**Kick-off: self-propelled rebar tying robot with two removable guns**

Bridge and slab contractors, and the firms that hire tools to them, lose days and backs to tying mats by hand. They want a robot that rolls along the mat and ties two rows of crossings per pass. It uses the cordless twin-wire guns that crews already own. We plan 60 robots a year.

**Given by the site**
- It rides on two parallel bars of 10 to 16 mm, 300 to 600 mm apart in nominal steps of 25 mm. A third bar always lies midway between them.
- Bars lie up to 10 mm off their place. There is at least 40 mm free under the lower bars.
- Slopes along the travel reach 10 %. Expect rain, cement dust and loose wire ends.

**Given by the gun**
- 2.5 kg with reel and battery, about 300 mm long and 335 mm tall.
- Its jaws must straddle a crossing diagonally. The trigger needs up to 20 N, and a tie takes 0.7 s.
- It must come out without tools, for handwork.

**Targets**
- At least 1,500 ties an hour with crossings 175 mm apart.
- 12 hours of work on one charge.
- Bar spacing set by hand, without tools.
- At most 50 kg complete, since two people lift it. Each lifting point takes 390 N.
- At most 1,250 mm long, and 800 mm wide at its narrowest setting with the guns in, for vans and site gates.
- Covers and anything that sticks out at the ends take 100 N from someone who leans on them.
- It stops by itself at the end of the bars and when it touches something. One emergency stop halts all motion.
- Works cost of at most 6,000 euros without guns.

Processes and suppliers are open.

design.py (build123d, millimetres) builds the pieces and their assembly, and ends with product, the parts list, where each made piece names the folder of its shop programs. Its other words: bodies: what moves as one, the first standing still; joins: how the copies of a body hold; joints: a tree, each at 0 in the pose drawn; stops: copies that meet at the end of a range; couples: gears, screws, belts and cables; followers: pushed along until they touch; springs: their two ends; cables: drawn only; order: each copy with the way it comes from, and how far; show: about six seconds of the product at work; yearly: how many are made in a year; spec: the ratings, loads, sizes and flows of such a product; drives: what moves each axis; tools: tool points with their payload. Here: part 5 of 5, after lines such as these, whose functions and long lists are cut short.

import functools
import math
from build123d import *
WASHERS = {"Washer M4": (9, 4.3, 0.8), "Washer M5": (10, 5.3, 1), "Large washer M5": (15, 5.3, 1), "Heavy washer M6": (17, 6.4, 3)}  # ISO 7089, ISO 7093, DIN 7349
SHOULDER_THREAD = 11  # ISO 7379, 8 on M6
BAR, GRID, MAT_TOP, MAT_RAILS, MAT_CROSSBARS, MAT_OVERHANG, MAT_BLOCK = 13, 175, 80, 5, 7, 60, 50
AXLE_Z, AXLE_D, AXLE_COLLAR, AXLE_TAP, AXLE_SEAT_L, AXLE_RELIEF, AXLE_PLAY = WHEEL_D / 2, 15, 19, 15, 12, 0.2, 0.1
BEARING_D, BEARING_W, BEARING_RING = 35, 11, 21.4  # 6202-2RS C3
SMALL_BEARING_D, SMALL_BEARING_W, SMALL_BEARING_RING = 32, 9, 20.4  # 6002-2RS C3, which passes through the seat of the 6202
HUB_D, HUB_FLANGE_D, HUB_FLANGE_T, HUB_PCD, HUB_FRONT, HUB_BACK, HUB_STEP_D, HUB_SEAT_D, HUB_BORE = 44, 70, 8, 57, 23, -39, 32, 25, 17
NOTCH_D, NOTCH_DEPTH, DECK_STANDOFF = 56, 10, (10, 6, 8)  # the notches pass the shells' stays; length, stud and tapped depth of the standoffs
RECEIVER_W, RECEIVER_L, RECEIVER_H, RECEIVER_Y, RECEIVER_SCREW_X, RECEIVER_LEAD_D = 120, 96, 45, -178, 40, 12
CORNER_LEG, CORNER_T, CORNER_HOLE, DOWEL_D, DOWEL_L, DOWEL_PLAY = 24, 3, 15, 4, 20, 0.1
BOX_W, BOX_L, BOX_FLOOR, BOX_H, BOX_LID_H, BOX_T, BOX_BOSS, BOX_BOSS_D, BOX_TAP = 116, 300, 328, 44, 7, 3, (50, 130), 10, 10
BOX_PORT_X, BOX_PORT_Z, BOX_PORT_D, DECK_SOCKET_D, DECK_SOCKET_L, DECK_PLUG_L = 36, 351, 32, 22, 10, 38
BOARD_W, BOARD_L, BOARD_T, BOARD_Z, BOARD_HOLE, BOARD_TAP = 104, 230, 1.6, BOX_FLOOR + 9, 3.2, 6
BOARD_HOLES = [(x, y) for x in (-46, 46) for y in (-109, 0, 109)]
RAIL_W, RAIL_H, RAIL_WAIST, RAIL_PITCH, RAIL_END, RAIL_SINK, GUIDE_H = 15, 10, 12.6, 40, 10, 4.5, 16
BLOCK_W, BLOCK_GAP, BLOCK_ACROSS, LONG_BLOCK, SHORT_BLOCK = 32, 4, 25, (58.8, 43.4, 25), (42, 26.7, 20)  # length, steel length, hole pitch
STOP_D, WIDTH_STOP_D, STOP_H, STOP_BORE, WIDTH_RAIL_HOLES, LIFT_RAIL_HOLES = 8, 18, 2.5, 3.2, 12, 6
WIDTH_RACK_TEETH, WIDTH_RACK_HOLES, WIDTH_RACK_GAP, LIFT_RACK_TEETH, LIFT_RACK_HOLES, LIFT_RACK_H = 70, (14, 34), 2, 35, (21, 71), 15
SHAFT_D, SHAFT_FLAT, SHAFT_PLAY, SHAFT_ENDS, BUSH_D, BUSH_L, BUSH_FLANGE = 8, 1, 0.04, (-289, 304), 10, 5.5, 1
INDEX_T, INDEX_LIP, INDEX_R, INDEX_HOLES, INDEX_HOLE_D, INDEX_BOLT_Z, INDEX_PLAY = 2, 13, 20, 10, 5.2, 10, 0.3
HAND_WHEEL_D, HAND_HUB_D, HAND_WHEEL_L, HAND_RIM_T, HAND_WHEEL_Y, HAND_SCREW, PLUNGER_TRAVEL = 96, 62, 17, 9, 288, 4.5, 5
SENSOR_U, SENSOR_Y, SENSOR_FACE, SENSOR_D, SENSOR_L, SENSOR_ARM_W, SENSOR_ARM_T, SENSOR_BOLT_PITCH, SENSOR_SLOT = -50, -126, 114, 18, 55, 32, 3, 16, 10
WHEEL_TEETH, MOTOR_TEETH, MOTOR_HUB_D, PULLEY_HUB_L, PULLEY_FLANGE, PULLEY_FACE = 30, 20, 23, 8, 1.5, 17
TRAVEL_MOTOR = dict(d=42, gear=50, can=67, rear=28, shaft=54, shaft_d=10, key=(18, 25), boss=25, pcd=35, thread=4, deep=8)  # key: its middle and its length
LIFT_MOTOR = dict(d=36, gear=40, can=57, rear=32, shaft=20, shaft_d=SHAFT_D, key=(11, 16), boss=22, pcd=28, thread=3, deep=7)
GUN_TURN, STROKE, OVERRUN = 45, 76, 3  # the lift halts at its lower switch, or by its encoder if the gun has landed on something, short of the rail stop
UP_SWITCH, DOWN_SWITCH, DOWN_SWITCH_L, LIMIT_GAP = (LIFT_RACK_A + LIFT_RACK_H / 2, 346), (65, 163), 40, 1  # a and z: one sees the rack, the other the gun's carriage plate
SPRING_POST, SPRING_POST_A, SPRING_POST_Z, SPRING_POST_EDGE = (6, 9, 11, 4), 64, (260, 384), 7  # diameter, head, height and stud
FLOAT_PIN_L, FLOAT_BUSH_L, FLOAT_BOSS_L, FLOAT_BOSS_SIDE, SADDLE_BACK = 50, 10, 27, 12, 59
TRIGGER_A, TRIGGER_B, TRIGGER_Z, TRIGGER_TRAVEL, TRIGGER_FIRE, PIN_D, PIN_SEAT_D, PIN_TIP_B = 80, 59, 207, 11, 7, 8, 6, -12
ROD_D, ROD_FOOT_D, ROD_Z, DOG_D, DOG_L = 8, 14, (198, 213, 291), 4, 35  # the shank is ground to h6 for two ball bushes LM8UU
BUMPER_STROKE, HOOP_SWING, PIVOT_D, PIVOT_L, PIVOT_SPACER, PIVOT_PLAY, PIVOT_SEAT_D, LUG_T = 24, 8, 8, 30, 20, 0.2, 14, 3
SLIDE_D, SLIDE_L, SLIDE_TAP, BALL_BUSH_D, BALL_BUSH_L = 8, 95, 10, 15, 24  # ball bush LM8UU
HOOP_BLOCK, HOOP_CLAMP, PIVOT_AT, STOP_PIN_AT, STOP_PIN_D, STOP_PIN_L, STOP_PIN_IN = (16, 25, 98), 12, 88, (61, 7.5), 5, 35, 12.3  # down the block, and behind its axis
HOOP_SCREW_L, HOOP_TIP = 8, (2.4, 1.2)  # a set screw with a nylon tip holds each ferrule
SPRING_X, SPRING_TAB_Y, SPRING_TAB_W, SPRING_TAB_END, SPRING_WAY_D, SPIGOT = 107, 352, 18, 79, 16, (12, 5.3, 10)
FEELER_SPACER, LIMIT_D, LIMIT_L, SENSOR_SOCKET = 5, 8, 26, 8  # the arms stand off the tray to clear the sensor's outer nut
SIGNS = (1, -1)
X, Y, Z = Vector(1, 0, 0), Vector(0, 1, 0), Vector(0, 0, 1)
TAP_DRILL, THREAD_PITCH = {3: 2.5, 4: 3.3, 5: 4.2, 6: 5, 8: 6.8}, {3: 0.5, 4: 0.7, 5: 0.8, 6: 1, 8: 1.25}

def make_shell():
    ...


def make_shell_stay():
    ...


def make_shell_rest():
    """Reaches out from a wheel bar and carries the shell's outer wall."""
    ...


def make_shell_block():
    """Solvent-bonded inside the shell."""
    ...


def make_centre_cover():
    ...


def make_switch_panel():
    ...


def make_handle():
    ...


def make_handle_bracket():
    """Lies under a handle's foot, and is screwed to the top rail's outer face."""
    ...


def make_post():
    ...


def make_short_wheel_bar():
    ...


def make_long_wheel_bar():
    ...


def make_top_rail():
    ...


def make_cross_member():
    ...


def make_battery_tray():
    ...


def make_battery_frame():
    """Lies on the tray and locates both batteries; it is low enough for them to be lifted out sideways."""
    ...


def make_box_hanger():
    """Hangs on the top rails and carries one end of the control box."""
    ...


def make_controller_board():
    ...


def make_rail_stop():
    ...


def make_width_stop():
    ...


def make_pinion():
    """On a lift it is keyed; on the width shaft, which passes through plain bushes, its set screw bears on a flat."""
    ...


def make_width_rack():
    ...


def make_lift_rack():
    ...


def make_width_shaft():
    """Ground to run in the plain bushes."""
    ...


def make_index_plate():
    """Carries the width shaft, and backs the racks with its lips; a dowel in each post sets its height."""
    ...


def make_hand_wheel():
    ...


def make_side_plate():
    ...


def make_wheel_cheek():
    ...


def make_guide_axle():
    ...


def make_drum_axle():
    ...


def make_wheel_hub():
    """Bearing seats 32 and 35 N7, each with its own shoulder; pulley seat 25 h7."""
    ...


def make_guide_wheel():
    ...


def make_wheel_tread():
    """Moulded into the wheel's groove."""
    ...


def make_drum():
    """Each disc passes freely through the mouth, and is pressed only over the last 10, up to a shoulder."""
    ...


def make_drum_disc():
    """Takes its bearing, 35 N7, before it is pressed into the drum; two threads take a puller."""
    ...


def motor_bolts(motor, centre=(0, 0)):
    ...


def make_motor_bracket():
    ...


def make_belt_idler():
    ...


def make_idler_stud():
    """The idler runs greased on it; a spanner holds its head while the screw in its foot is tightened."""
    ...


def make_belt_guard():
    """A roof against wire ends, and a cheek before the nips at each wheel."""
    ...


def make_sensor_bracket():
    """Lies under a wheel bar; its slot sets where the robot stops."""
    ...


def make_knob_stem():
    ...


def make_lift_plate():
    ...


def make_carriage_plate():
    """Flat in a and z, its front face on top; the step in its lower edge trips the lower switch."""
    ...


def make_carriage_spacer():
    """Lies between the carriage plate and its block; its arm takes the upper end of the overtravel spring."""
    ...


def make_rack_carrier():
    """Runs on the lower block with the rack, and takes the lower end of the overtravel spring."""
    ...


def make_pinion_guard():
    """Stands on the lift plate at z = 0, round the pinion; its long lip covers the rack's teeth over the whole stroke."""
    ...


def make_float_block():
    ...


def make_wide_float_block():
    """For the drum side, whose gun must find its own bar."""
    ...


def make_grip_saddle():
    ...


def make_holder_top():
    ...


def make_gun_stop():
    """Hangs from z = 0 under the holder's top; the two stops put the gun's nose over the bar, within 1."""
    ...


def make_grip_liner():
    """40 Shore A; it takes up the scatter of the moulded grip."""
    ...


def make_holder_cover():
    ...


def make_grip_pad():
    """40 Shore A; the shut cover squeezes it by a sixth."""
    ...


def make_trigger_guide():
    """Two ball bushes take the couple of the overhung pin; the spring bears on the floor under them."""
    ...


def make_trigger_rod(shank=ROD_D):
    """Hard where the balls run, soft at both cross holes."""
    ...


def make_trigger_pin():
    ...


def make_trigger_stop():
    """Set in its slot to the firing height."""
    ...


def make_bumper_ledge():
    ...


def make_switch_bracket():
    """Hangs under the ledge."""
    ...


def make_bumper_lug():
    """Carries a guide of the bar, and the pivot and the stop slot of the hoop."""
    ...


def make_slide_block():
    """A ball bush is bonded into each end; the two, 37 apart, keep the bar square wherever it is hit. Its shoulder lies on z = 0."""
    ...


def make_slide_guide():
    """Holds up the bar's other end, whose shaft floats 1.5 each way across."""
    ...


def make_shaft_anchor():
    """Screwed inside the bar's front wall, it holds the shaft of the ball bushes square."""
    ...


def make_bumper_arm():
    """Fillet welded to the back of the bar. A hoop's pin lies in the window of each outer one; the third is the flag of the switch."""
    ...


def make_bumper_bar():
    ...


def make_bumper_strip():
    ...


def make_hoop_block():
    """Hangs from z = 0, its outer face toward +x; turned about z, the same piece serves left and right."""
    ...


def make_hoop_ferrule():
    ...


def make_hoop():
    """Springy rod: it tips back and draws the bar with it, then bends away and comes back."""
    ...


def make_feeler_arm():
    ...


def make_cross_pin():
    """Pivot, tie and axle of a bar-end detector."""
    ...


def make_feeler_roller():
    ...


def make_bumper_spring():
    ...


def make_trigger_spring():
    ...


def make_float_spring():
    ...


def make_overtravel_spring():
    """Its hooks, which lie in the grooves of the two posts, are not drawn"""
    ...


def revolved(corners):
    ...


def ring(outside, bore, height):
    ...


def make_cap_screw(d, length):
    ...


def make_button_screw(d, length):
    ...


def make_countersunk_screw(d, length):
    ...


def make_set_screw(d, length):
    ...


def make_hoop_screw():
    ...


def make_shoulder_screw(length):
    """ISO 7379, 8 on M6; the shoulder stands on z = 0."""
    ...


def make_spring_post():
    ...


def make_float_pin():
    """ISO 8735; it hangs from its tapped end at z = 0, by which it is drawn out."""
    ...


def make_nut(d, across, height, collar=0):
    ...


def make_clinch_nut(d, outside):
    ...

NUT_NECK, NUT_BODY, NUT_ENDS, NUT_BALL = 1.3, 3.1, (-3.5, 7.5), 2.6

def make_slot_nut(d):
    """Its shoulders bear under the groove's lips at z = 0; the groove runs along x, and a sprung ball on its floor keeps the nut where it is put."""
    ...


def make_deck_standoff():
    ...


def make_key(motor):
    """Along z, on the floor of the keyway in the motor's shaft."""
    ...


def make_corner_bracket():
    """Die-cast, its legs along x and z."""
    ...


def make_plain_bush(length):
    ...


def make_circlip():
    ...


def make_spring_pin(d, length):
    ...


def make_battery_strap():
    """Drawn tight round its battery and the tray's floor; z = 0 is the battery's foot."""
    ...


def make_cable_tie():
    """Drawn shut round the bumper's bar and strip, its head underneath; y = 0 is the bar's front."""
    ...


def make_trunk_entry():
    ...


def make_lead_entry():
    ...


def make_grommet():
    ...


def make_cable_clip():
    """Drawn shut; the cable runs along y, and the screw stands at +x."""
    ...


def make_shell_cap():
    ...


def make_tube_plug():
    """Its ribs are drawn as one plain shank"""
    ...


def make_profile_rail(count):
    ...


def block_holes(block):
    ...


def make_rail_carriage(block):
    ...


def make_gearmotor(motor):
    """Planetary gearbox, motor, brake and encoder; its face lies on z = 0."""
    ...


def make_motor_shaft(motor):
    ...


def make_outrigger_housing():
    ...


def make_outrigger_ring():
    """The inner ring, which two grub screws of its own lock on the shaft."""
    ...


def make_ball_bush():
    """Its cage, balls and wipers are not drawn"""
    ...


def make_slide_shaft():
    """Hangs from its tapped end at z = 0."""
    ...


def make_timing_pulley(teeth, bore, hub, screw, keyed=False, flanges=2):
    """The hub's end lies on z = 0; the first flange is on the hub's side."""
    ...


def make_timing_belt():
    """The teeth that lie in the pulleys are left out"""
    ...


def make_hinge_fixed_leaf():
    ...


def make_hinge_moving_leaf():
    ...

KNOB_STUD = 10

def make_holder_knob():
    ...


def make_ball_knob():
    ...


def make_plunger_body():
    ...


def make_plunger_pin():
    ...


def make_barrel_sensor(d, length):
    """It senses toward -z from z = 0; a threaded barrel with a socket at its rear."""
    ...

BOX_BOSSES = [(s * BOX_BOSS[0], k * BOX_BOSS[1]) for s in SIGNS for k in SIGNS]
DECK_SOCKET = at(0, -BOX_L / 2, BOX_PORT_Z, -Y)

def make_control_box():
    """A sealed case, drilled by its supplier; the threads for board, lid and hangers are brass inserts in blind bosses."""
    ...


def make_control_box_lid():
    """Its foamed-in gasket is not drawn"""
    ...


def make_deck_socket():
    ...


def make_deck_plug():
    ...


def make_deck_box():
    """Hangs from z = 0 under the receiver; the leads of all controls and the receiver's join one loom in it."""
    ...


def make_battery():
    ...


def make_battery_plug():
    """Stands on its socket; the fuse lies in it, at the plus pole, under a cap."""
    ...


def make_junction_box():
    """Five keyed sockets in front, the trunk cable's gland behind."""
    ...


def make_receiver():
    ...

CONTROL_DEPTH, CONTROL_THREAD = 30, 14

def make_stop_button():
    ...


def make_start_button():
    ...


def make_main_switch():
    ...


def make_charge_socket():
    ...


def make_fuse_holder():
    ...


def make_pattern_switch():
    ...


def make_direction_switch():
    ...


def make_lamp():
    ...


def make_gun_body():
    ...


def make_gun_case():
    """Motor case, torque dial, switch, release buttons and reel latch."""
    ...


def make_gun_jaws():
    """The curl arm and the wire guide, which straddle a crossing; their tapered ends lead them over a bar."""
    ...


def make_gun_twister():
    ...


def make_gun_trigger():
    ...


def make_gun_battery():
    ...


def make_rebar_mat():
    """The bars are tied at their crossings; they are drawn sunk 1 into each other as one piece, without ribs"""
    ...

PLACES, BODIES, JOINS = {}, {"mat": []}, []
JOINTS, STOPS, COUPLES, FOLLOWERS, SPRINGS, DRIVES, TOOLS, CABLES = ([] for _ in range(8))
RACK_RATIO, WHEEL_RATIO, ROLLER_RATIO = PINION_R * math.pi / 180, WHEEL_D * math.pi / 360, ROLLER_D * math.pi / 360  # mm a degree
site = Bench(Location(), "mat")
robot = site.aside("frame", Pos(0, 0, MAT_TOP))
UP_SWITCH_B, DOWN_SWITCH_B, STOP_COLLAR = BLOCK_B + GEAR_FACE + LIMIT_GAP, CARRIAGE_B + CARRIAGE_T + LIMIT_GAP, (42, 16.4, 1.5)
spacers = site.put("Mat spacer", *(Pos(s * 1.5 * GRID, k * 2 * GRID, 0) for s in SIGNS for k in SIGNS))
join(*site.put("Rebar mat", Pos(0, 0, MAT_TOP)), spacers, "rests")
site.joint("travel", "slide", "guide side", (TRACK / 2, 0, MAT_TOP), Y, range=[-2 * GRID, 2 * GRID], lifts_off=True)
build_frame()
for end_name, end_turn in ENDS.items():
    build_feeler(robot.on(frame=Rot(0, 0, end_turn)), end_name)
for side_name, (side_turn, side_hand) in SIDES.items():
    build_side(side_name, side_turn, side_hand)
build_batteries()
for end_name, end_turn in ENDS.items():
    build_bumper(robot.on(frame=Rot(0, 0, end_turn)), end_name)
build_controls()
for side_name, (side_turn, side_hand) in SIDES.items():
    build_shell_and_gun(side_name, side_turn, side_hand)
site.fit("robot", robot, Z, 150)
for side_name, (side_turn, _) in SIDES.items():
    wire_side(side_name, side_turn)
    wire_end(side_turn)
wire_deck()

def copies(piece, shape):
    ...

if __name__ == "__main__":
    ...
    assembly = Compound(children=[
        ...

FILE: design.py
        *copies("Rebar mat", make_rebar_mat()),  # Rebar mat
        *copies("Cross member", make_cross_member()),  # Cross member
        *copies("Battery tray", make_battery_tray()),  # Battery tray
        *copies("Grommet", make_grommet()),  # Grommet
        *copies("Side buffer", revolved([(0, -3.5), (4.2, -3.5), (5, 0), (0, 0)])),  # Side buffer
        *copies("Post", make_post()),  # Post
        *copies("Dowel", make_spring_pin(DOWEL_D, DOWEL_L)),  # Dowel
        *copies("Top rail", make_top_rail()),  # Top rail
        *copies("Corner bracket", make_corner_bracket()),  # Corner bracket
        *copies("Width rail", make_profile_rail(WIDTH_RAIL_HOLES)),  # Width rail
        *copies("Width carriage", make_rail_carriage(LONG_BLOCK)),  # Width carriage
        *copies("Rail stop", make_rail_stop()),  # Rail stop
        *copies("Width stop", make_width_stop()),  # Width stop
        *copies("Index plate", make_index_plate()),  # Index plate
        *copies("Plain bush", make_plain_bush(BUSH_L)),  # Plain bush
        *copies("Battery frame", make_battery_frame()),  # Battery frame
        *copies("Battery", make_battery()),  # Battery
        *copies("Battery plug", make_battery_plug()),  # Battery plug
        *copies("Battery strap", make_battery_strap()),  # Battery strap
        *copies("Cross pin", make_cross_pin()),  # Cross pin
        *copies("Feeler roller", make_feeler_roller()),  # Feeler roller
        *copies("Limit switch", make_barrel_sensor(LIMIT_D, LIMIT_L)),  # Limit switch
        *copies("Feeler spacer", ring(12, 8.2, FEELER_SPACER)),  # Feeler spacer
        *copies("Feeler arm", make_feeler_arm()),  # Feeler arm
        *copies("Side plate", make_side_plate()),  # Side plate
        *copies("Short wheel bar", make_short_wheel_bar()),  # Short wheel bar
        *copies("Sensor bracket", make_sensor_bracket()),  # Sensor bracket
        *copies("Crossing sensor", make_barrel_sensor(SENSOR_D, SENSOR_L)),  # Crossing sensor
        *copies("Sensor nut", make_nut(SENSOR_D, 24, 4)),  # Sensor nut
        *copies("Cable clip", make_cable_clip()),  # Cable clip
        *copies("Belt idler", make_belt_idler()),  # Belt idler
        *copies("Idler stud", make_idler_stud()),  # Idler stud
        *copies("Wheel hub", make_wheel_hub()),  # Wheel hub
        *copies("Bearing inner ring", ring(BEARING_RING, AXLE_D, BEARING_W)),  # Bearing inner ring
        *copies("Bearing outer ring", ring(BEARING_D, BEARING_RING + 0.1, BEARING_W)),  # Bearing outer ring
        *copies("Small bearing inner ring", ring(SMALL_BEARING_RING, AXLE_D, SMALL_BEARING_W)),  # Small bearing inner ring
        *copies("Small bearing outer ring", ring(SMALL_BEARING_D, SMALL_BEARING_RING + 0.1, SMALL_BEARING_W)),  # Small bearing outer ring
        *copies("Guide axle", make_guide_axle()),  # Guide axle
        *copies("Circlip", make_circlip()),  # Circlip
        *copies("Guide wheel", make_guide_wheel()),  # Guide wheel
        *copies("Wheel tread", make_wheel_tread()),  # Wheel tread
        *copies("Wheel pulley", make_timing_pulley(WHEEL_TEETH, HUB_SEAT_D, 38, 5)),  # Wheel pulley
        *copies("Motor bracket", make_motor_bracket()),  # Motor bracket
        *copies("Travel motor", make_gearmotor(TRAVEL_MOTOR)),  # Travel motor
        *copies("Travel motor shaft", make_motor_shaft(TRAVEL_MOTOR)),  # Travel motor shaft
        *copies("Travel key", make_key(TRAVEL_MOTOR)),  # Travel key
        *copies("Motor pulley", make_timing_pulley(MOTOR_TEETH, TRAVEL_MOTOR["shaft_d"], MOTOR_HUB_D, 4, keyed=True, flanges=1)),  # Motor pulley
        *copies("Outrigger housing", make_outrigger_housing()),  # Outrigger housing
        *copies("Outrigger ring", make_outrigger_ring()),  # Outrigger ring
        *copies("Timing belt", make_timing_belt()),  # Timing belt
        *copies("Belt guard", make_belt_guard()),  # Belt guard
        *copies("Wheel cheek", make_wheel_cheek()),  # Wheel cheek
        *copies("Shell rest", make_shell_rest()),  # Shell rest
        *copies("Junction box", make_junction_box()),  # Junction box
        *copies("Shell stay", make_shell_stay()),  # Shell stay
        *copies("Lift plate", make_lift_plate()),  # Lift plate
        *copies("Lift rail", make_profile_rail(LIFT_RAIL_HOLES)),  # Lift rail
        *copies("Lift carriage", make_rail_carriage(SHORT_BLOCK)),  # Lift carriage

        *copies("Gun carriage", make_rail_carriage(LONG_BLOCK)),  # Gun carriage
        *copies("Lift motor", make_gearmotor(LIFT_MOTOR)),  # Lift motor
        *copies("Lift motor shaft", make_motor_shaft(LIFT_MOTOR)),  # Lift motor shaft
        *copies("Lift key", make_key(LIFT_MOTOR)),  # Lift key
        *copies("Pinion", make_pinion()),  # Pinion
        *copies("Trigger stop", make_trigger_stop()),  # Trigger stop
        *copies("Rack carrier", make_rack_carrier()),  # Rack carrier
        *copies("Pinion guard", make_pinion_guard()),  # Pinion guard
        *copies("Carriage spacer", make_carriage_spacer()),  # Carriage spacer
        *copies("Carriage plate", make_carriage_plate()),  # Carriage plate
        *copies("Spring post", make_spring_post()),  # Spring post
        *copies("Overtravel spring", make_overtravel_spring()),  # Overtravel spring
        *copies("Carriage switch", make_barrel_sensor(LIMIT_D, DOWN_SWITCH_L)),  # Carriage switch
        *copies("Lift rack", make_lift_rack()),  # Lift rack
        *copies("Trigger rod", make_trigger_rod()),  # Trigger rod
        *copies("Trigger pin", make_trigger_pin()),  # Trigger pin
        *copies("Trigger spring", make_trigger_spring()),  # Trigger spring
        *copies("Trigger guide", make_trigger_guide()),  # Trigger guide
        *copies("Trigger dog", make_spring_pin(DOG_D, DOG_L)),  # Trigger dog
        *copies("Float block", make_float_block()),  # Float block
        *copies("Float spring", make_float_spring()),  # Float spring
        *copies("Float bush", make_plain_bush(FLOAT_BUSH_L)),  # Float bush
        *copies("Float pin", make_float_pin()),  # Float pin
        *copies("Grip saddle", make_grip_saddle()),  # Grip saddle
        *copies("Holder top", make_holder_top()),  # Holder top
        *copies("Gun stop", make_gun_stop()),  # Gun stop
        *copies("Grip liner", make_grip_liner()),  # Grip liner
        *copies("Knob stem", make_knob_stem()),  # Knob stem
        *copies("Ball knob", make_ball_knob()),  # Ball knob
        *copies("Rack spacer", ring(8, 4.3, WIDTH_RACK_GAP)),  # Rack spacer
        *copies("Width rack", make_width_rack()),  # Width rack
        *copies("Long wheel bar", make_long_wheel_bar()),  # Long wheel bar
        *copies("Drum", make_drum()),  # Drum
        *copies("Drum axle", make_drum_axle()),  # Drum axle
        *copies("Drum disc", make_drum_disc()),  # Drum disc
        *copies("Wide float block", make_wide_float_block()),  # Wide float block
        *copies("Width shaft", make_width_shaft()),  # Width shaft
        *copies("Hand wheel", make_hand_wheel()),  # Hand wheel
        *copies("Bumper ledge", make_bumper_ledge()),  # Bumper ledge
        *copies("Spring spigot", ring(*SPIGOT)),  # Spring spigot
        *copies("Switch bracket", make_switch_bracket()),  # Switch bracket
        *copies("Bumper switch", make_barrel_sensor(LIMIT_D, LIMIT_L)),  # Bumper switch
        *copies("Bumper spring", make_bumper_spring()),  # Bumper spring
        *copies("Bumper bar", make_bumper_bar()),  # Bumper bar
        *copies("Bumper arm", make_bumper_arm()),  # Bumper arm
        *copies("Bumper strip", make_bumper_strip()),  # Bumper strip
        *copies("Tube plug", make_tube_plug()),  # Tube plug
        *copies("Cable tie", make_cable_tie()),  # Cable tie
        *copies("Slide block", make_slide_block()),  # Slide block
        *copies("Ball bush", make_ball_bush()),  # Ball bush
        *copies("Slide guide", make_slide_guide()),  # Slide guide
        *copies("Shaft anchor", make_shaft_anchor()),  # Shaft anchor
        *copies("Slide shaft", make_slide_shaft()),  # Slide shaft
        *copies("Hoop block", make_hoop_block()),  # Hoop block
        *copies("Stop pin", make_spring_pin(STOP_PIN_D, STOP_PIN_L)),  # Stop pin
        *copies("Hoop", make_hoop()),  # Hoop
        *copies("Hoop ferrule", make_hoop_ferrule()),  # Hoop ferrule
        *copies("Hoop screw", make_hoop_screw()),  # Hoop screw
        *copies("Bumper lug", make_bumper_lug()),  # Bumper lug
        *copies("Pivot spacer", ring(12, 8.2, PIVOT_SPACER)),  # Pivot spacer
        *copies("Pivot screw", make_shoulder_screw(PIVOT_L)),  # Pivot screw
        *copies("Control box", make_control_box()),  # Control box
        *copies("Control box lid", make_control_box_lid()),  # Control box lid
        *copies("Box hanger", make_box_hanger()),  # Box hanger
        *copies("Deck socket", make_deck_socket()),  # Deck socket
        *copies("Deck plug", make_deck_plug()),  # Deck plug
        *copies("Trunk entry", make_trunk_entry()),  # Trunk entry
        *copies("Lead entry", make_lead_entry()),  # Lead entry
        *copies("Controller board", make_controller_board()),  # Controller board
        *copies("Centre cover", make_centre_cover()),  # Centre cover
        *copies("Switch panel", make_switch_panel()),  # Switch panel
        *copies("Stop collar", ring(*STOP_COLLAR)),  # Stop collar
        *copies("Stop button", make_stop_button()),  # Stop button
        *copies("Start button", make_start_button()),  # Start button
        *copies("Main switch", make_main_switch()),  # Main switch
        *copies("Fuse holder", make_fuse_holder()),  # Fuse holder
        *copies("Charge socket", make_charge_socket()),  # Charge socket
        *copies("Pattern switch", make_pattern_switch()),  # Pattern switch
        *copies("Direction switch", make_direction_switch()),  # Direction switch
        *copies("Lamp", make_lamp()),  # Lamp
        *copies("Receiver", make_receiver()),  # Receiver
        *copies("Deck box", make_deck_box()),  # Deck box
        *copies("Deck standoff", make_deck_standoff()),  # Deck standoff
        *copies("Handle bracket", make_handle_bracket()),  # Handle bracket
        *copies("Handle", make_handle()),  # Handle
        *copies("Plunger pin", make_plunger_pin()),  # Plunger pin
        *copies("Plunger body", make_plunger_body()),  # Plunger body
        *copies("Shell", make_shell()),  # Shell
        *copies("Shell block", make_shell_block()),  # Shell block
        *copies("Shell cap", make_shell_cap()),  # Shell cap
        *copies("Gun body", make_gun_body()),  # Gun body
        *copies("Gun twister", make_gun_twister()),  # Gun twister
        *copies("Gun trigger", make_gun_trigger()),  # Gun trigger
        *copies("Gun case", make_gun_case()),  # Gun case
        *copies("Gun jaws", make_gun_jaws()),  # Gun jaws
        *copies("Gun battery", make_gun_battery()),  # Gun battery
        *copies("Holder cover", make_holder_cover()),  # Holder cover
        *copies("Grip pad", make_grip_pad()),  # Grip pad
        *copies("Hinge fixed leaf", make_hinge_fixed_leaf()),  # Hinge fixed leaf
        *copies("Hinge moving leaf", make_hinge_moving_leaf()),  # Hinge moving leaf
        *copies("Holder knob", make_holder_knob()),  # Holder knob
        *copies("Button screw M3x6", make_button_screw(3, 6)),  # Button screw M3x6
        *copies("Button screw M3x10", make_button_screw(3, 10)),  # Button screw M3x10
        *copies("Button screw M4x8", make_button_screw(4, 8)),  # Button screw M4x8
        *copies("Button screw M4x10", make_button_screw(4, 10)),  # Button screw M4x10
        *copies("Button screw M4x12", make_button_screw(4, 12)),  # Button screw M4x12
        *copies("Button screw M4x14", make_button_screw(4, 14)),  # Button screw M4x14
        *copies("Button screw M4x25", make_button_screw(4, 25)),  # Button screw M4x25
        *copies("Button screw M4x30", make_button_screw(4, 30)),  # Button screw M4x30
        *copies("Button screw M5x8", make_button_screw(5, 8)),  # Button screw M5x8
        *copies("Button screw M5x10", make_button_screw(5, 10)),  # Button screw M5x10
        *copies("Button screw M5x12", make_button_screw(5, 12)),  # Button screw M5x12
        *copies("Button screw M5x16", make_button_screw(5, 16)),  # Button screw M5x16
        *copies("Button screw M5x20", make_button_screw(5, 20)),  # Button screw M5x20
        *copies("Button screw M6x16", make_button_screw(6, 16)),  # Button screw M6x16
        *copies("Cap screw M3x10", make_cap_screw(3, 10)),  # Cap screw M3x10
        *copies("Cap screw M3x16", make_cap_screw(3, 16)),  # Cap screw M3x16
        *copies("Cap screw M4x10", make_cap_screw(4, 10)),  # Cap screw M4x10
        *copies("Cap screw M5x20", make_cap_screw(5, 20)),  # Cap screw M5x20
        *copies("Cap screw M5x30", make_cap_screw(5, 30)),  # Cap screw M5x30
        *copies("Cap screw M5x50", make_cap_screw(5, 50)),  # Cap screw M5x50
        *copies("Clinch nut M4", make_clinch_nut(4, 7.9)),  # Clinch nut M4
        *copies("Clinch nut M5", make_clinch_nut(5, 8.7)),  # Clinch nut M5
        *copies("Countersunk screw M3x14", make_countersunk_screw(3, 14)),  # Countersunk screw M3x14
        *copies("Countersunk screw M5x16", make_countersunk_screw(5, 16)),  # Countersunk screw M5x16
        *copies("Heavy washer M6", ring(*WASHERS["Heavy washer M6"])),  # Heavy washer M6
        *copies("Large washer M5", ring(*WASHERS["Large washer M5"])),  # Large washer M5
        *copies("Lock nut M3", make_nut(3, 5.5, 2.4, 1.6)),  # Lock nut M3
        *copies("Lock nut M4", make_nut(4, 7, 3.2, 1.8)),  # Lock nut M4
        *copies("Lock nut M5", make_nut(5, 8, 4.7, 1.5)),  # Lock nut M5
        *copies("Lock nut M6", make_nut(6, 10, 5.2, 1.6)),  # Lock nut M6
        *copies("Patch screw M3x6", make_button_screw(3, 6)),  # Patch screw M3x6
        *copies("Patch screw M4x10", make_button_screw(4, 10)),  # Patch screw M4x10
        *copies("Patch screw M4x12", make_button_screw(4, 12)),  # Patch screw M4x12
        *copies("Patch screw M4x14", make_button_screw(4, 14)),  # Patch screw M4x14
        *copies("Patch screw M5x10", make_button_screw(5, 10)),  # Patch screw M5x10
        *copies("Patch screw M5x16", make_button_screw(5, 16)),  # Patch screw M5x16
        *copies("Set screw M4x5", make_set_screw(4, 5)),  # Set screw M4x5
        *copies("Set screw M4x6", make_set_screw(4, 6)),  # Set screw M4x6
        *copies("Set screw M5x6", make_set_screw(5, 6)),  # Set screw M5x6
        *copies("Set screw M5x16", make_set_screw(5, 16)),  # Set screw M5x16
        *copies("Slot nut M3", make_slot_nut(3)),  # Slot nut M3
        *copies("Slot nut M5", make_slot_nut(5)),  # Slot nut M5
        *copies("Thin nut M8", make_nut(8, 13, 4)),  # Thin nut M8
        *copies("Thin nut M12", make_nut(12, 18, 6)),  # Thin nut M12
        *copies("Thin nut M16", make_nut(16, 24, 8)),  # Thin nut M16
        *copies("Washer M4", ring(*WASHERS["Washer M4"])),  # Washer M4
        *copies("Washer M5", ring(*WASHERS["Washer M5"])),  # Washer M5
    ])


def made(folder, material, finish, **words):
    return {"folder": folder, "material": material, "finish": finish, **words}


def unit(name, finish, material, grams, *threads, **words):
    return {"bought": name, "finish": finish, "material": material, "grams": grams, **({"threads": list(threads)} if threads else {}), **words}


def thread(male, d, pitch, start, end):
    return {"male": male, "d": d, "pitch": pitch, "from": list(start), "to": list(end)}


def motor_threads(motor):
    return [thread(False, motor["thread"], THREAD_PITCH[motor["thread"]], (*spot, 0), (*spot, -motor["deep"])) for spot in motor_bolts(motor)]


def block_threads(block):
    return [thread(False, 3, 0.5, spot, (*spot[:2], GUIDE_H - 4)) for spot in block_holes(block)]


def patch_screw(d, length, grams):
    return unit(f"stainless button screw ISO 7380 M{d}x{length} with dry nylon locking patch", "stainless steel", "stainless steel", grams, thread(True, d, THREAD_PITCH[d], (0, 0, 0), (0, 0, -length)))


def control(name, finish, grams, barrel):
    return unit(name, finish, "PA6", grams, thread(True, barrel, 1, (0, 0, 0), (0, 0, -CONTROL_THREAD)))


SHEET, BAR_STOCK, EXTRUDED, STAINLESS, TURNING, ACETAL = "aluminium 5052-H32", "aluminium 6061-T6", "aluminium 6063-T6", "stainless steel 304", "stainless steel 303", "acetal (POM)"
GUN, GUN_PACK = "cordless twin-wire rebar tying gun with brushless twisting motor, 14.4 V, reel and its own 5 Ah battery", "PA6-GF30"
TRAVEL_UNIT = "planetary gear motor 42 mm, 24 V, 100:1, 60 rpm, 5 N m, 2.8 A, keyed shaft 10 x 54, encoder and spring-applied brake"
LIFT_UNIT = "planetary gear motor 36 mm, 24 V, 51:1, 110 rpm, 1.5 N m, 1 A, keyed shaft 8 x 20, encoder and spring-applied brake"
WIDTH_GUIDE, LIFT_GUIDE = "profile rail miniature 15, 460 long, with two long carriages", "profile rail miniature 15, 220 long, with one short and one long carriage, sealed and preloaded"
HINGE, PLUNGER = "butt hinge 50 x 48 x 2, stainless", "index plunger M10x1, pin 5, travel 5, with rest position"
OUTRIGGER_UNIT = "flange bearing unit KFL000, bore 10, self-aligning, with grub screws"
BATTERY_UNIT = "LiFePO4 battery 12.8 V 20 Ah in a sealed case with protection board and thermistor, keyed plug with fuse 10 A"
STANDARD_SCREWS = {"Cap screw": "ISO4762", "Button screw": "ISO7380", "Countersunk screw": "ISO10642", "Set screw": "ISO4026", "Lock nut": "ISO10511", "Clinch nut": "CLINCH"}

product = {
    "name": "Rebar tying robot",
    "yearly": 60,
    "pieces": {
        "Shell": made("shell", "ASA", "white plastic"),
        "Shell block": made("shell_block", "ASA", "white plastic"),
        "Shell stay": made("shell_stay", SHEET, "aluminium"),
        "Shell rest": made("shell_rest", SHEET, "aluminium"),
        "Centre cover": made("centre_cover", SHEET, "#d2281a paint"),
        "Switch panel": made("switch_panel", SHEET, "#6c6e72 paint"),
        "Handle": made("handle", STAINLESS, "polished stainless steel"),
        "Handle bracket": made("handle_bracket", STAINLESS, "stainless steel"),
        "Post": made("post", EXTRUDED, "aluminium"),
        "Top rail": made("top_rail", EXTRUDED, "aluminium"),
        "Cross member": made("cross_member", EXTRUDED, "aluminium"),
        "Short wheel bar": made("short_wheel_bar", EXTRUDED, "aluminium"),
        "Long wheel bar": made("long_wheel_bar", EXTRUDED, "aluminium"),
        "Battery tray": made("battery_tray", SHEET, "aluminium"),
        "Battery frame": made("battery_frame", SHEET, "aluminium"),
        "Box hanger": made("box_hanger", STAINLESS, "stainless steel"),
        "Controller board": made("controller_board", "FR4", "green plastic"),
        "Rail stop": made("rail_stop", ACETAL, "black plastic"),
        "Width stop": made("width_stop", ACETAL, "black plastic"),
        "Pinion": made("pinion", "steel C45", "zinc steel"),
        "Width rack": made("width_rack", "steel C45", "zinc steel"),
        "Lift rack": made("lift_rack", "steel C45", "zinc steel"),
        "Width shaft": made("width_shaft", TURNING, "stainless steel"),
        "Index plate": made("index_plate", STAINLESS, "stainless steel"),
        "Hand wheel": made("hand_wheel", BAR_STOCK, "aluminium"),
        "Side plate": made("side_plate", SHEET, "aluminium"),
        "Wheel cheek": made("wheel_cheek", SHEET, "aluminium"),
        "Guide axle": made("guide_axle", TURNING, "stainless steel"),
        "Drum axle": made("drum_axle", TURNING, "stainless steel"),
        "Wheel hub": made("wheel_hub", BAR_STOCK, "aluminium"),
        "Guide wheel": made("guide_wheel", BAR_STOCK, "black anodised"),
        "Wheel tread": made("wheel_tread", "TPU", "black rubber"),
        "Drum": made("drum", BAR_STOCK, "black anodised"),
        "Drum disc": made("drum_disc", BAR_STOCK, "black anodised"),
        "Motor bracket": made("motor_bracket", SHEET, "aluminium"),
        "Belt idler": made("belt_idler", ACETAL, "white plastic"),
        "Idler stud": made("idler_stud", TURNING, "stainless steel"),
        "Belt guard": made("belt_guard", SHEET, "black paint"),
        "Sensor bracket": made("sensor_bracket", SHEET, "aluminium"),
        "Knob stem": made("knob_stem", TURNING, "stainless steel"),
        "Lift plate": made("lift_plate", SHEET, "aluminium"),
        "Carriage plate": made("carriage_plate", BAR_STOCK, "aluminium"),
        "Carriage spacer": made("carriage_spacer", BAR_STOCK, "aluminium"),
        "Rack carrier": made("rack_carrier", STAINLESS, "stainless steel"),
        "Overtravel spring": made("overtravel_spring", STAINLESS, "stainless steel"),
        "Pinion guard": made("pinion_guard", "PA12", "black plastic"),
        "Float block": made("float_block", BAR_STOCK, "aluminium"),
        "Wide float block": made("wide_float_block", BAR_STOCK, "aluminium"),
        "Float spring": made("float_spring", STAINLESS, "stainless steel"),
        "Grip saddle": made("grip_saddle", BAR_STOCK, "aluminium"),
        "Holder top": made("holder_top", STAINLESS, "stainless steel"),
        "Holder cover": made("holder_cover", STAINLESS, "stainless steel"),
        "Grip pad": made("grip_pad", "rubber EPDM", "black rubber"),
        "Grip liner": made("grip_liner", "rubber EPDM", "black rubber"),
        "Gun stop": made("gun_stop", ACETAL, "black plastic"),
        "Trigger guide": made("trigger_guide", BAR_STOCK, "aluminium"),
        "Trigger rod": made("trigger_rod", "bearing steel 100Cr6", "chrome"),
        "Trigger pin": made("trigger_pin", TURNING, "stainless steel"),
        "Trigger stop": made("trigger_stop", TURNING, "stainless steel"),
        "Trigger spring": made("trigger_spring", STAINLESS, "stainless steel"),
        "Bumper ledge": made("bumper_ledge", SHEET, "aluminium"),
        "Switch bracket": made("switch_bracket", SHEET, "aluminium"),
        "Bumper lug": made("bumper_lug", STAINLESS, "stainless steel"),
        "Slide block": made("slide_block", BAR_STOCK, "aluminium"),
        "Slide guide": made("slide_guide", ACETAL, "black plastic"),
        "Shaft anchor": made("shaft_anchor", BAR_STOCK, "aluminium"),
        "Bumper arm": made("bumper_arm", SHEET, "aluminium"),
        "Bumper bar": made("bumper_bar", EXTRUDED, "aluminium"),
        "Bumper strip": made("bumper_strip", "rubber EPDM", "black rubber"),
        "Bumper spring": made("bumper_spring", STAINLESS, "stainless steel"),
        "Hoop block": made("hoop_block", BAR_STOCK, "aluminium"),
        "Hoop ferrule": made("hoop_ferrule", EXTRUDED, "aluminium"),
        "Hoop": made("hoop", "PA6", "black plastic"),
        "Feeler arm": made("feeler_arm", STAINLESS, "stainless steel"),
        "Cross pin": made("cross_pin", TURNING, "stainless steel"),
        "Feeler roller": made("feeler_roller", ACETAL, "white plastic"),
        "Gun body": unit(GUN, "#1e1f22 plastic", GUN_PACK, 1500),
        "Gun case": unit(GUN, "#c4161c plastic", GUN_PACK, 200),
        "Gun jaws": unit(GUN, "steel", "steel", 140),
        "Gun twister": unit(GUN, "steel", "steel", 120),
        "Gun trigger": unit(GUN, "#c4161c plastic", GUN_PACK, 10),
        "Gun battery": unit(GUN, "#26272b plastic", "PC-ABS", 530),
        "Travel motor": unit(TRAVEL_UNIT, "steel", "steel and zinc", 860, *motor_threads(TRAVEL_MOTOR)),
        "Travel motor shaft": unit(TRAVEL_UNIT, "steel", "steel C45", 36),
        "Lift motor": unit(LIFT_UNIT, "steel", "steel and zinc", 560, *motor_threads(LIFT_MOTOR)),
        "Lift motor shaft": unit(LIFT_UNIT, "steel", "steel C45", 11),
        "Wheel pulley": unit("timing pulley HTD 5M, 30 teeth, 15 mm belt, bore 25", "aluminium", "aluminium 6061", 75, thread(False, 5, 0.8, (HUB_SEAT_D / 2, 0, PULLEY_HUB_L / 2), (19, 0, PULLEY_HUB_L / 2))),
        "Motor pulley": unit("timing pulley HTD 5M, 20 teeth, 15 mm belt, one flange, bore 10 with keyway", "aluminium", "aluminium 6061", 37,
                             thread(False, 4, 0.7, (TRAVEL_MOTOR["shaft_d"] / 2, 0, PULLEY_HUB_L / 2), (MOTOR_HUB_D / 2, 0, PULLEY_HUB_L / 2))),
        "Travel key": unit("parallel key DIN6885 A 3 x 3 x 25", "steel", "steel C45", 1.7),
        "Lift key": unit("parallel key DIN6885 A 2 x 2 x 16", "steel", "steel C45", 0.5),
        "Outrigger housing": unit(OUTRIGGER_UNIT, "zinc steel", "zinc", 50),
        "Outrigger ring": unit(OUTRIGGER_UNIT, "steel", "bearing steel", 12),
        "Timing belt": unit("timing belt HTD 5M, 15 wide, endless, 1350 long, 270 teeth", "black rubber", "rubber", 70),
        "Width rail": unit(WIDTH_GUIDE, "ground steel", "bearing steel", 488),
        "Width carriage": unit(WIDTH_GUIDE, "ground steel", "bearing steel", 92, *block_threads(LONG_BLOCK)),
        "Lift rail": unit(LIFT_GUIDE, "ground steel", "bearing steel", 233),
        "Lift carriage": unit(LIFT_GUIDE, "ground steel", "bearing steel", 59, *block_threads(SHORT_BLOCK)),
        "Gun carriage": unit(LIFT_GUIDE, "ground steel", "bearing steel", 92, *block_threads(LONG_BLOCK)),
        "Bearing inner ring": {"bought": "BEARING 6202"},
        "Bearing outer ring": {"bought": "BEARING 6202"},
        "Small bearing inner ring": {"bought": "BEARING 6002"},
        "Small bearing outer ring": {"bought": "BEARING 6002"},
        "Ball bush": unit("linear ball bush 8 x 15 x 24, sealed, stainless, 274 N", "ground steel", "stainless steel", 16),
        "Slide shaft": unit("hardened stainless linear shaft 8 h6 x 95, one end tapped M4", "ground steel", "stainless steel", 36, thread(False, 4, 0.7, (0, 0, 0), (0, 0, -SLIDE_TAP))),
        "Circlip": unit("bore circlip DIN 472 35 x 1.5", "blackened steel", "spring steel", 3, flexible=True),
        "Plain bush": unit("flanged plain bush 8 x 10 x 5.5, flange 15, plastic", "dark grey plastic", "PA6", 0.4),
        "Float bush": unit("flanged plain bush 8 x 10 x 10, flange 15, plastic", "dark grey plastic", "PA6", 0.55),
        "Float pin": unit("pull dowel pin ISO 8735 8 x 50, hardened stainless, ground", "ground steel", "stainless steel", 18),
        "Spring post": unit("post for a tension spring, 6 x 11, with groove and head, stud M4", "stainless steel", "stainless steel", 3.2, thread(True, 4, 0.7, (0, 0, 0), (0, 0, -SPRING_POST[3]))),
        "Hinge fixed leaf": unit(HINGE, "stainless steel", "stainless steel", 26),
        "Hinge moving leaf": unit(HINGE, "stainless steel", "stainless steel", 21),
        "Holder knob": unit("star knob 25, M5x10 stud, DIN 6336", "black plastic", "PA6", 8, thread(True, 5, 0.8, (0, 0, 0), (0, 0, -KNOB_STUD))),
        "Ball knob": unit("ball knob DIN 319 C32, M8, black", "black plastic", "bakelite", 22, thread(False, 8, 1.25, (0, 0, 0), (0, 0, 15))),
        "Plunger body": unit(PLUNGER, "zinc steel", "zinc steel", 11, thread(True, 10, 1, (0, 0, 0), (0, 0, -HAND_WHEEL_L))),
        "Plunger pin": unit(PLUNGER, "steel", "steel", 11),
        "Limit switch": unit("inductive proximity switch M8x1, 24 V, 3 mm, NPN open collector, with plug", "steel", "stainless steel", 14, thread(True, LIMIT_D, 1, (0, 0, 0), (0, 0, LIMIT_L))),
        "Carriage switch": unit("inductive proximity switch M8x1, long barrel, factor 1 on all metals, 24 V, 3 mm, NPN open collector, with plug", "steel", "stainless steel", 17,
                                thread(True, LIMIT_D, 1, (0, 0, 0), (0, 0, DOWN_SWITCH_L))),
        "Crossing sensor": unit("laser sensor M18x1 with background suppression, 30 to 200 mm, class 1, 24 V, NPN open collector, with plug", "steel", "brass", 55,
                                thread(True, SENSOR_D, 1, (0, 0, 0), (0, 0, SENSOR_L))),
        "Sensor nut": unit("sensor nut M18x1", "steel", "brass", 8, thread(False, 18, 1, (0, 0, 0), (0, 0, 4))),
        "Bumper switch": unit("inductive proximity switch M8x1, factor 1 on all metals, 24 V, 3 mm, NPN open collector, with plug", "steel", "stainless steel", 14,
                              thread(True, LIMIT_D, 1, (0, 0, 0), (0, 0, LIMIT_L))),
        "Battery": unit(BATTERY_UNIT, "#2b2d31 plastic", "ABS", 2300),
        "Battery plug": unit(BATTERY_UNIT, "black plastic", "PA6", 20),
        "Battery strap": unit("webbing strap 25 x 600 with cam buckle", "black fabric", "polyester webbing", 40, flexible=True),
        "Control box": unit("sealed enclosure 300 x 116 x 51, IP66, with board bosses, brass inserts in all bosses", "light grey plastic", "PC", 460,
                            *(thread(False, 3, 0.5, (*hole, BOARD_Z), (*hole, BOARD_Z - BOARD_TAP)) for hole in BOARD_HOLES),
                            *(thread(False, 4, 0.7, (*spot, z), (*spot, z + s * BOX_TAP)) for spot in BOX_BOSSES for z, s in ((BOX_FLOOR, 1), (BOX_FLOOR + BOX_H, -1))),
                            thread(False, DECK_SOCKET_D, 1, DECK_SOCKET.position, DECK_SOCKET.position + Y * BOX_T)),
        "Control box lid": unit("gasketed lid of the sealed enclosure 300 x 116, IP66", "light grey plastic", "PC", 140),
        "Deck socket": unit("circular panel socket M22x1, 18 poles, 4 of them 13 A, keyed, IP67, with tails", "black plastic", "PA6", 22,
                            thread(True, DECK_SOCKET_D, 1, (0, 0, 0), (0, 0, -BOX_T - 8)), thread(True, DECK_SOCKET_D, 1, (0, 0, 3), (0, 0, DECK_SOCKET_L))),
        "Deck plug": unit("circular cable plug, 18 poles, 4 of them 13 A, keyed, IP67, with coupling nut M22x1", "black plastic", "PA6", 30,
                          thread(False, DECK_SOCKET_D, 1, (0, 0, 4), (0, 0, DECK_SOCKET_L))),
        "Deck box": unit("potted splice box 68 x 36 x 22, 24 V 10 A, IP67", "black plastic", "ABS", 70),
        "Junction box": unit("distribution box, five keyed sockets, 24 V 6 A, IP67", "black plastic", "PBT-GF30", 110),
        "Receiver": unit("radio remote receiver 24 V 1 W in a sealed case with brass inserts", "#55585d plastic", "ABS", 220, *(thread(False, 4, 0.7, (s * RECEIVER_SCREW_X, 0, 0), (s * RECEIVER_SCREW_X, 0, 8)) for s in SIGNS)),
        "Stop button": control("emergency stop button 16 mm, 30 mm head, twist release, 2 NC, 5 A", "red plastic", 25, 16),
        "Stop collar": unit("legend ring 42 for a 16 mm stop button", "yellow plastic", "PC", 2),
        "Start button": control("panel push button 16 mm, momentary, 3 A", "green plastic", 12, 16),
        "Main switch": control("round rocker switch 16 mm, 24 V 10 A", "black plastic", 10, 16),
        "Charge socket": control("charging socket 16 mm, 2 poles, 5 A, with cap", "black plastic", 18, 16),
        "Fuse holder": control("panel fuse holder 16 mm with fuse 7.5 A", "black plastic", 14, 16),
        "Pattern switch": control("rotary selector switch 12 mm, 3 positions, with knob", "black plastic", 14, 12),
        "Direction switch": control("toggle switch 12 mm, on-on, with boot", "black rubber", 16, 12),
        "Lamp": control("panel indicator lamp 12 mm, LED, 24 V DC", "yellow plastic", 7, 12),
        "Grommet": unit("rubber grommet for a 25 mm hole, 25 x 19, 2 mm panel", "black rubber", "rubber", 3),
        "Trunk entry": unit("split rubber cable entry for a 32 mm hole, one cable of 9, with strain relief", "black rubber", "rubber", 6),
        "Lead entry": unit("split rubber cable entry for a 32 mm hole, four cables of 3.5, with strain relief", "black rubber", "rubber", 6),
        "Cable clip": unit("nylon P-clip 10 mm, 10 wide, M4, black", "black plastic", "PA6", 0.9),
        "Shell cap": unit("snap-in blanking cap for an 86 mm hole", "#dfe2e6 plastic", "LDPE", 22),
        "Tube plug": unit("ribbed tube plug for square tube 25 x 25 x 2", "black plastic", "LDPE", 6),
        "Corner bracket": unit("die-cast corner bracket for profile 20", "aluminium", "aluminium A380", 9),
        "Slot nut M3": unit("T-slot nut for profile 20, slot 6, M3, with sprung ball", "zinc steel", "mild steel", 1.5, thread(False, 3, 0.5, (0, 0, NUT_NECK), (0, 0, -NUT_BODY))),
        "Slot nut M5": unit("T-slot nut for profile 20, slot 6, M5, with sprung ball", "zinc steel", "mild steel", 1.2, thread(False, 5, 0.8, (0, 0, NUT_NECK), (0, 0, -NUT_BODY))),
        "Pivot screw": unit("shoulder screw 8 x 30, M6, ISO 7379", "steel", "stainless steel", 19, thread(True, 6, 1, (0, 0, 0), (0, 0, -SHOULDER_THREAD))),
        "Pivot spacer": unit("spacer sleeve 12 x 8.2 x 20", "aluminium", "aluminium 6061", 3.3),
        "Feeler spacer": unit("spacer sleeve 12 x 8.2 x 5", "black plastic", "PA6", 0.4),
        "Hoop screw": unit("stainless grub screw M5 x 8, nylon tipped", "stainless steel", "stainless steel", 0.7, thread(True, 5, 0.8, (0, 0, 0), (0, 0, HOOP_TIP[1] - HOOP_SCREW_L))),
        "Rack spacer": unit("spacer sleeve 8 x 4.3 x 2", "aluminium", "aluminium 6061", 0.2),
        "Spring spigot": unit("spacer sleeve 12 x 5.3 x 10", "black plastic", "PA6", 1),
        "Deck standoff": unit("male-female hexagon standoff M5 x 10 + 6, 8 across flats", "steel", "brass", 4.4,
                              thread(True, 5, 0.8, (0, 0, 0), (0, 0, -DECK_STANDOFF[1])), thread(False, 5, 0.8, (0, 0, DECK_STANDOFF[0]), (0, 0, DECK_STANDOFF[0] - DECK_STANDOFF[2]))),
        "Cable tie": unit("cable tie 3.6 x 140, nylon, 180 N", "black plastic", "PA6", 0.6, flexible=True),
        "Large washer M5": unit("large washer ISO 7093 M5, 15 x 1", "stainless steel", "stainless steel", 1.2),
        "Heavy washer M6": unit("heavy washer DIN 7349 M6, 6.4 x 17 x 3", "stainless steel", "stainless steel", 4.6),
        **{f"Washer M{d}": {"bought": f"ISO7089 M{d}"} for d in (4, 5)},
        "Side buffer": {"bought": "FOOT 10x3.5"},
        "Dowel": unit(f"slotted spring pin ISO 8752 {DOWEL_D} x {DOWEL_L}, heavy duty", "steel", "stainless spring steel 301", 1.2),
        "Trigger dog": unit(f"slotted spring pin ISO 8752 {DOG_D} x {DOG_L}, heavy duty", "steel", "stainless spring steel 301", 2.1),
        "Stop pin": unit(f"slotted spring pin ISO 8752 {STOP_PIN_D} x {STOP_PIN_L}, heavy duty", "steel", "stainless spring steel 301", 3.3),
        **{f"Thin nut M{d}": {"bought": f"ISO4035 M{d}x1"} for d in (8, 12, 16)},
        # liquid thread locker cracks PC, ABS and ASA: all screws of the control box, the receiver and the shells go in dry, and a nylon patch locks them
        **{f"Patch screw M{d}x{length}": patch_screw(d, length, grams) for d, length, grams in ((3, 6, 0.5), (4, 10, 1.5), (4, 12, 1.7), (4, 14, 1.9), (5, 10, 2.5), (5, 16, 3.4))},
        # the other screws without a lock nut touch none of these plastics, and take medium thread locker
        **{name: {"bought": f"{standard} {name.split()[-1]}"} for kind, standard in STANDARD_SCREWS.items() for name in PLACES if name.startswith(kind + " M")},
        "Rebar mat": unit("rebar mat D13 at 175", "#5b5f66 paint", "steel", 11500, prop=True),
        "Mat spacer": unit("concrete spacer block", "light grey paint", "concrete", 330, prop=True),
    },
    "bodies": BODIES,
    "joins": JOINS,
    "joints": JOINTS,
    "stops": STOPS,
    "couples": COUPLES,
    "followers": FOLLOWERS,
    "springs": SPRINGS,
    "drives": DRIVES,
    "tools": TOOLS,
    # Rails: BATT is two 12.8 V 20 Ah batteries (25.6 V), each with a 10 A fuse in its plug, put in series on the board; +24V, 6 A at most, is BATT through the deck's 7.5 A fuse and main switch;
    # +5V, 1 A, comes from the board's converter; the sensors of each side, the other sensors with receiver and lamps, and the stop loop each hang on a resettable fuse; the charge socket has a 5 A fuse and a diode.
    # VM, 5 A at most (travel and lifts never run together), is +24V through two relays in series, each fed by its own contact of the stop button. The first charges VM through resistors
    # before the second closes, and the controller reads both contacts, so a welded one is found at the next start.
    # Travel motor (3.5 A peak) and its encoder: a DRV8412 bridge (3 A, 6 A peak, limited to 4 A; its gates on a 12 V converter from VM) with a 5 A fuse, and two inputs of the ATmega1281, by the right trunk, its junction box and the motor's lead.
    # Each lift motor (2.1 A peak) and its encoder: DRV8871 bridge and two inputs, by its side's trunk, junction box and lead.
    # The three spring-applied brakes (0.2 A each) have a MOSFET output each with a fast-decay clamp. They are fed through the stop button, not from VM, so they set as soon as it is pressed.
    # +3V3, under 1 mA, comes from that bridge's 12 V and goes off with it. It feeds the three 74LVC gates that bring the controller's 5 V signals down to the bridge's 3.3 V inputs.
    # Bumper switches: each sees its flag only while its bar is out. Without that signal a gate holds low the half bridge that drives toward this end, which shorts the motor, and the controller sets the brake; the other way stays free.
    # Each side's upper and lower limit switch and crossing sensor: supply and an input, by their own leads to the junction box, then the trunk. Bar-end sensors and bumper switches: their own leads to the board's ends.
    # The lower switch sees the gun's carriage, not the rack: if it stays off when the encoder has counted the stroke, the gun has landed on something and has not fired, and the lift returns.
    # Stop button, start button, main switch, fuse, charge socket, selectors, both lamps (MOSFET outputs) and the receiver (serial line) are wired into the deck box, and reach the board by one loom and one keyed plug.
    # Each gun is an ordinary cordless one on its own 14.4 V battery: a pull of its trigger by the lift's stroke makes one tie of 0.7 s, and no more. There is no fan.
    # The microcontroller's program is left out
    "cables": CABLES,
    "order": site.steps,

    "show": [
        {"move": {"index plunger": PLUNGER_TRAVEL}, "seconds": 0.2},
        {"move": {"hand wheel": 2 * 360 / INDEX_HOLES}, "seconds": 0.5},
        {"move": {"hand wheel": 0}, "seconds": 0.5},
        {"move": {"index plunger": 0}, "seconds": 0.2},
        {"move": {"right lift": -STROKE, "left lift": -STROKE}, "seconds": 0.6},
        {"move": {"right twister": 1080, "left twister": 1080}, "seconds": 0.7, "steady": True},
        {"move": {"right lift": 0, "left lift": 0}, "seconds": 0.5},
        {"move": {"travel": -GRID, **dict.fromkeys(("front guide wheel", "front drum", "rear drum"), -GRID / WHEEL_RATIO),
                  "front bar-end roller": -GRID / ROLLER_RATIO, "rear bar-end roller": GRID / ROLLER_RATIO}, "seconds": 1.2},
        {"move": {"right lift": -STROKE, "left lift": -STROKE}, "seconds": 0.6},
        {"move": {"right twister": 2160, "left twister": 2160}, "seconds": 0.7, "steady": True},
        {"move": {"right lift": 0, "left lift": 0}, "seconds": 0.5},
    ],
    "spec": {
        "grams": 41500, "volts": 25.6, "run_hours": 12,
        "work": [{"drive": "right lift", "by": "motor", "out": "right trigger", "travel": TRIGGER_FIRE - 2, "newtons": 20, "rated": 75}],
        "loads": [{"on": "Handle-1", "newtons": 390, "way": [0, 0, 1]}, {"on": "Bumper bar-1", "newtons": 100, "way": [0, -1, 0]}, {"on": "Shell-1", "newtons": 100, "way": [0, 0, -1]},
                  {"on": "Gun jaws-1", "newtons": 115, "way": [0, 0, -1]}],  # a jaw that is caught in its wire while the lift rises at its peak force
    },
}
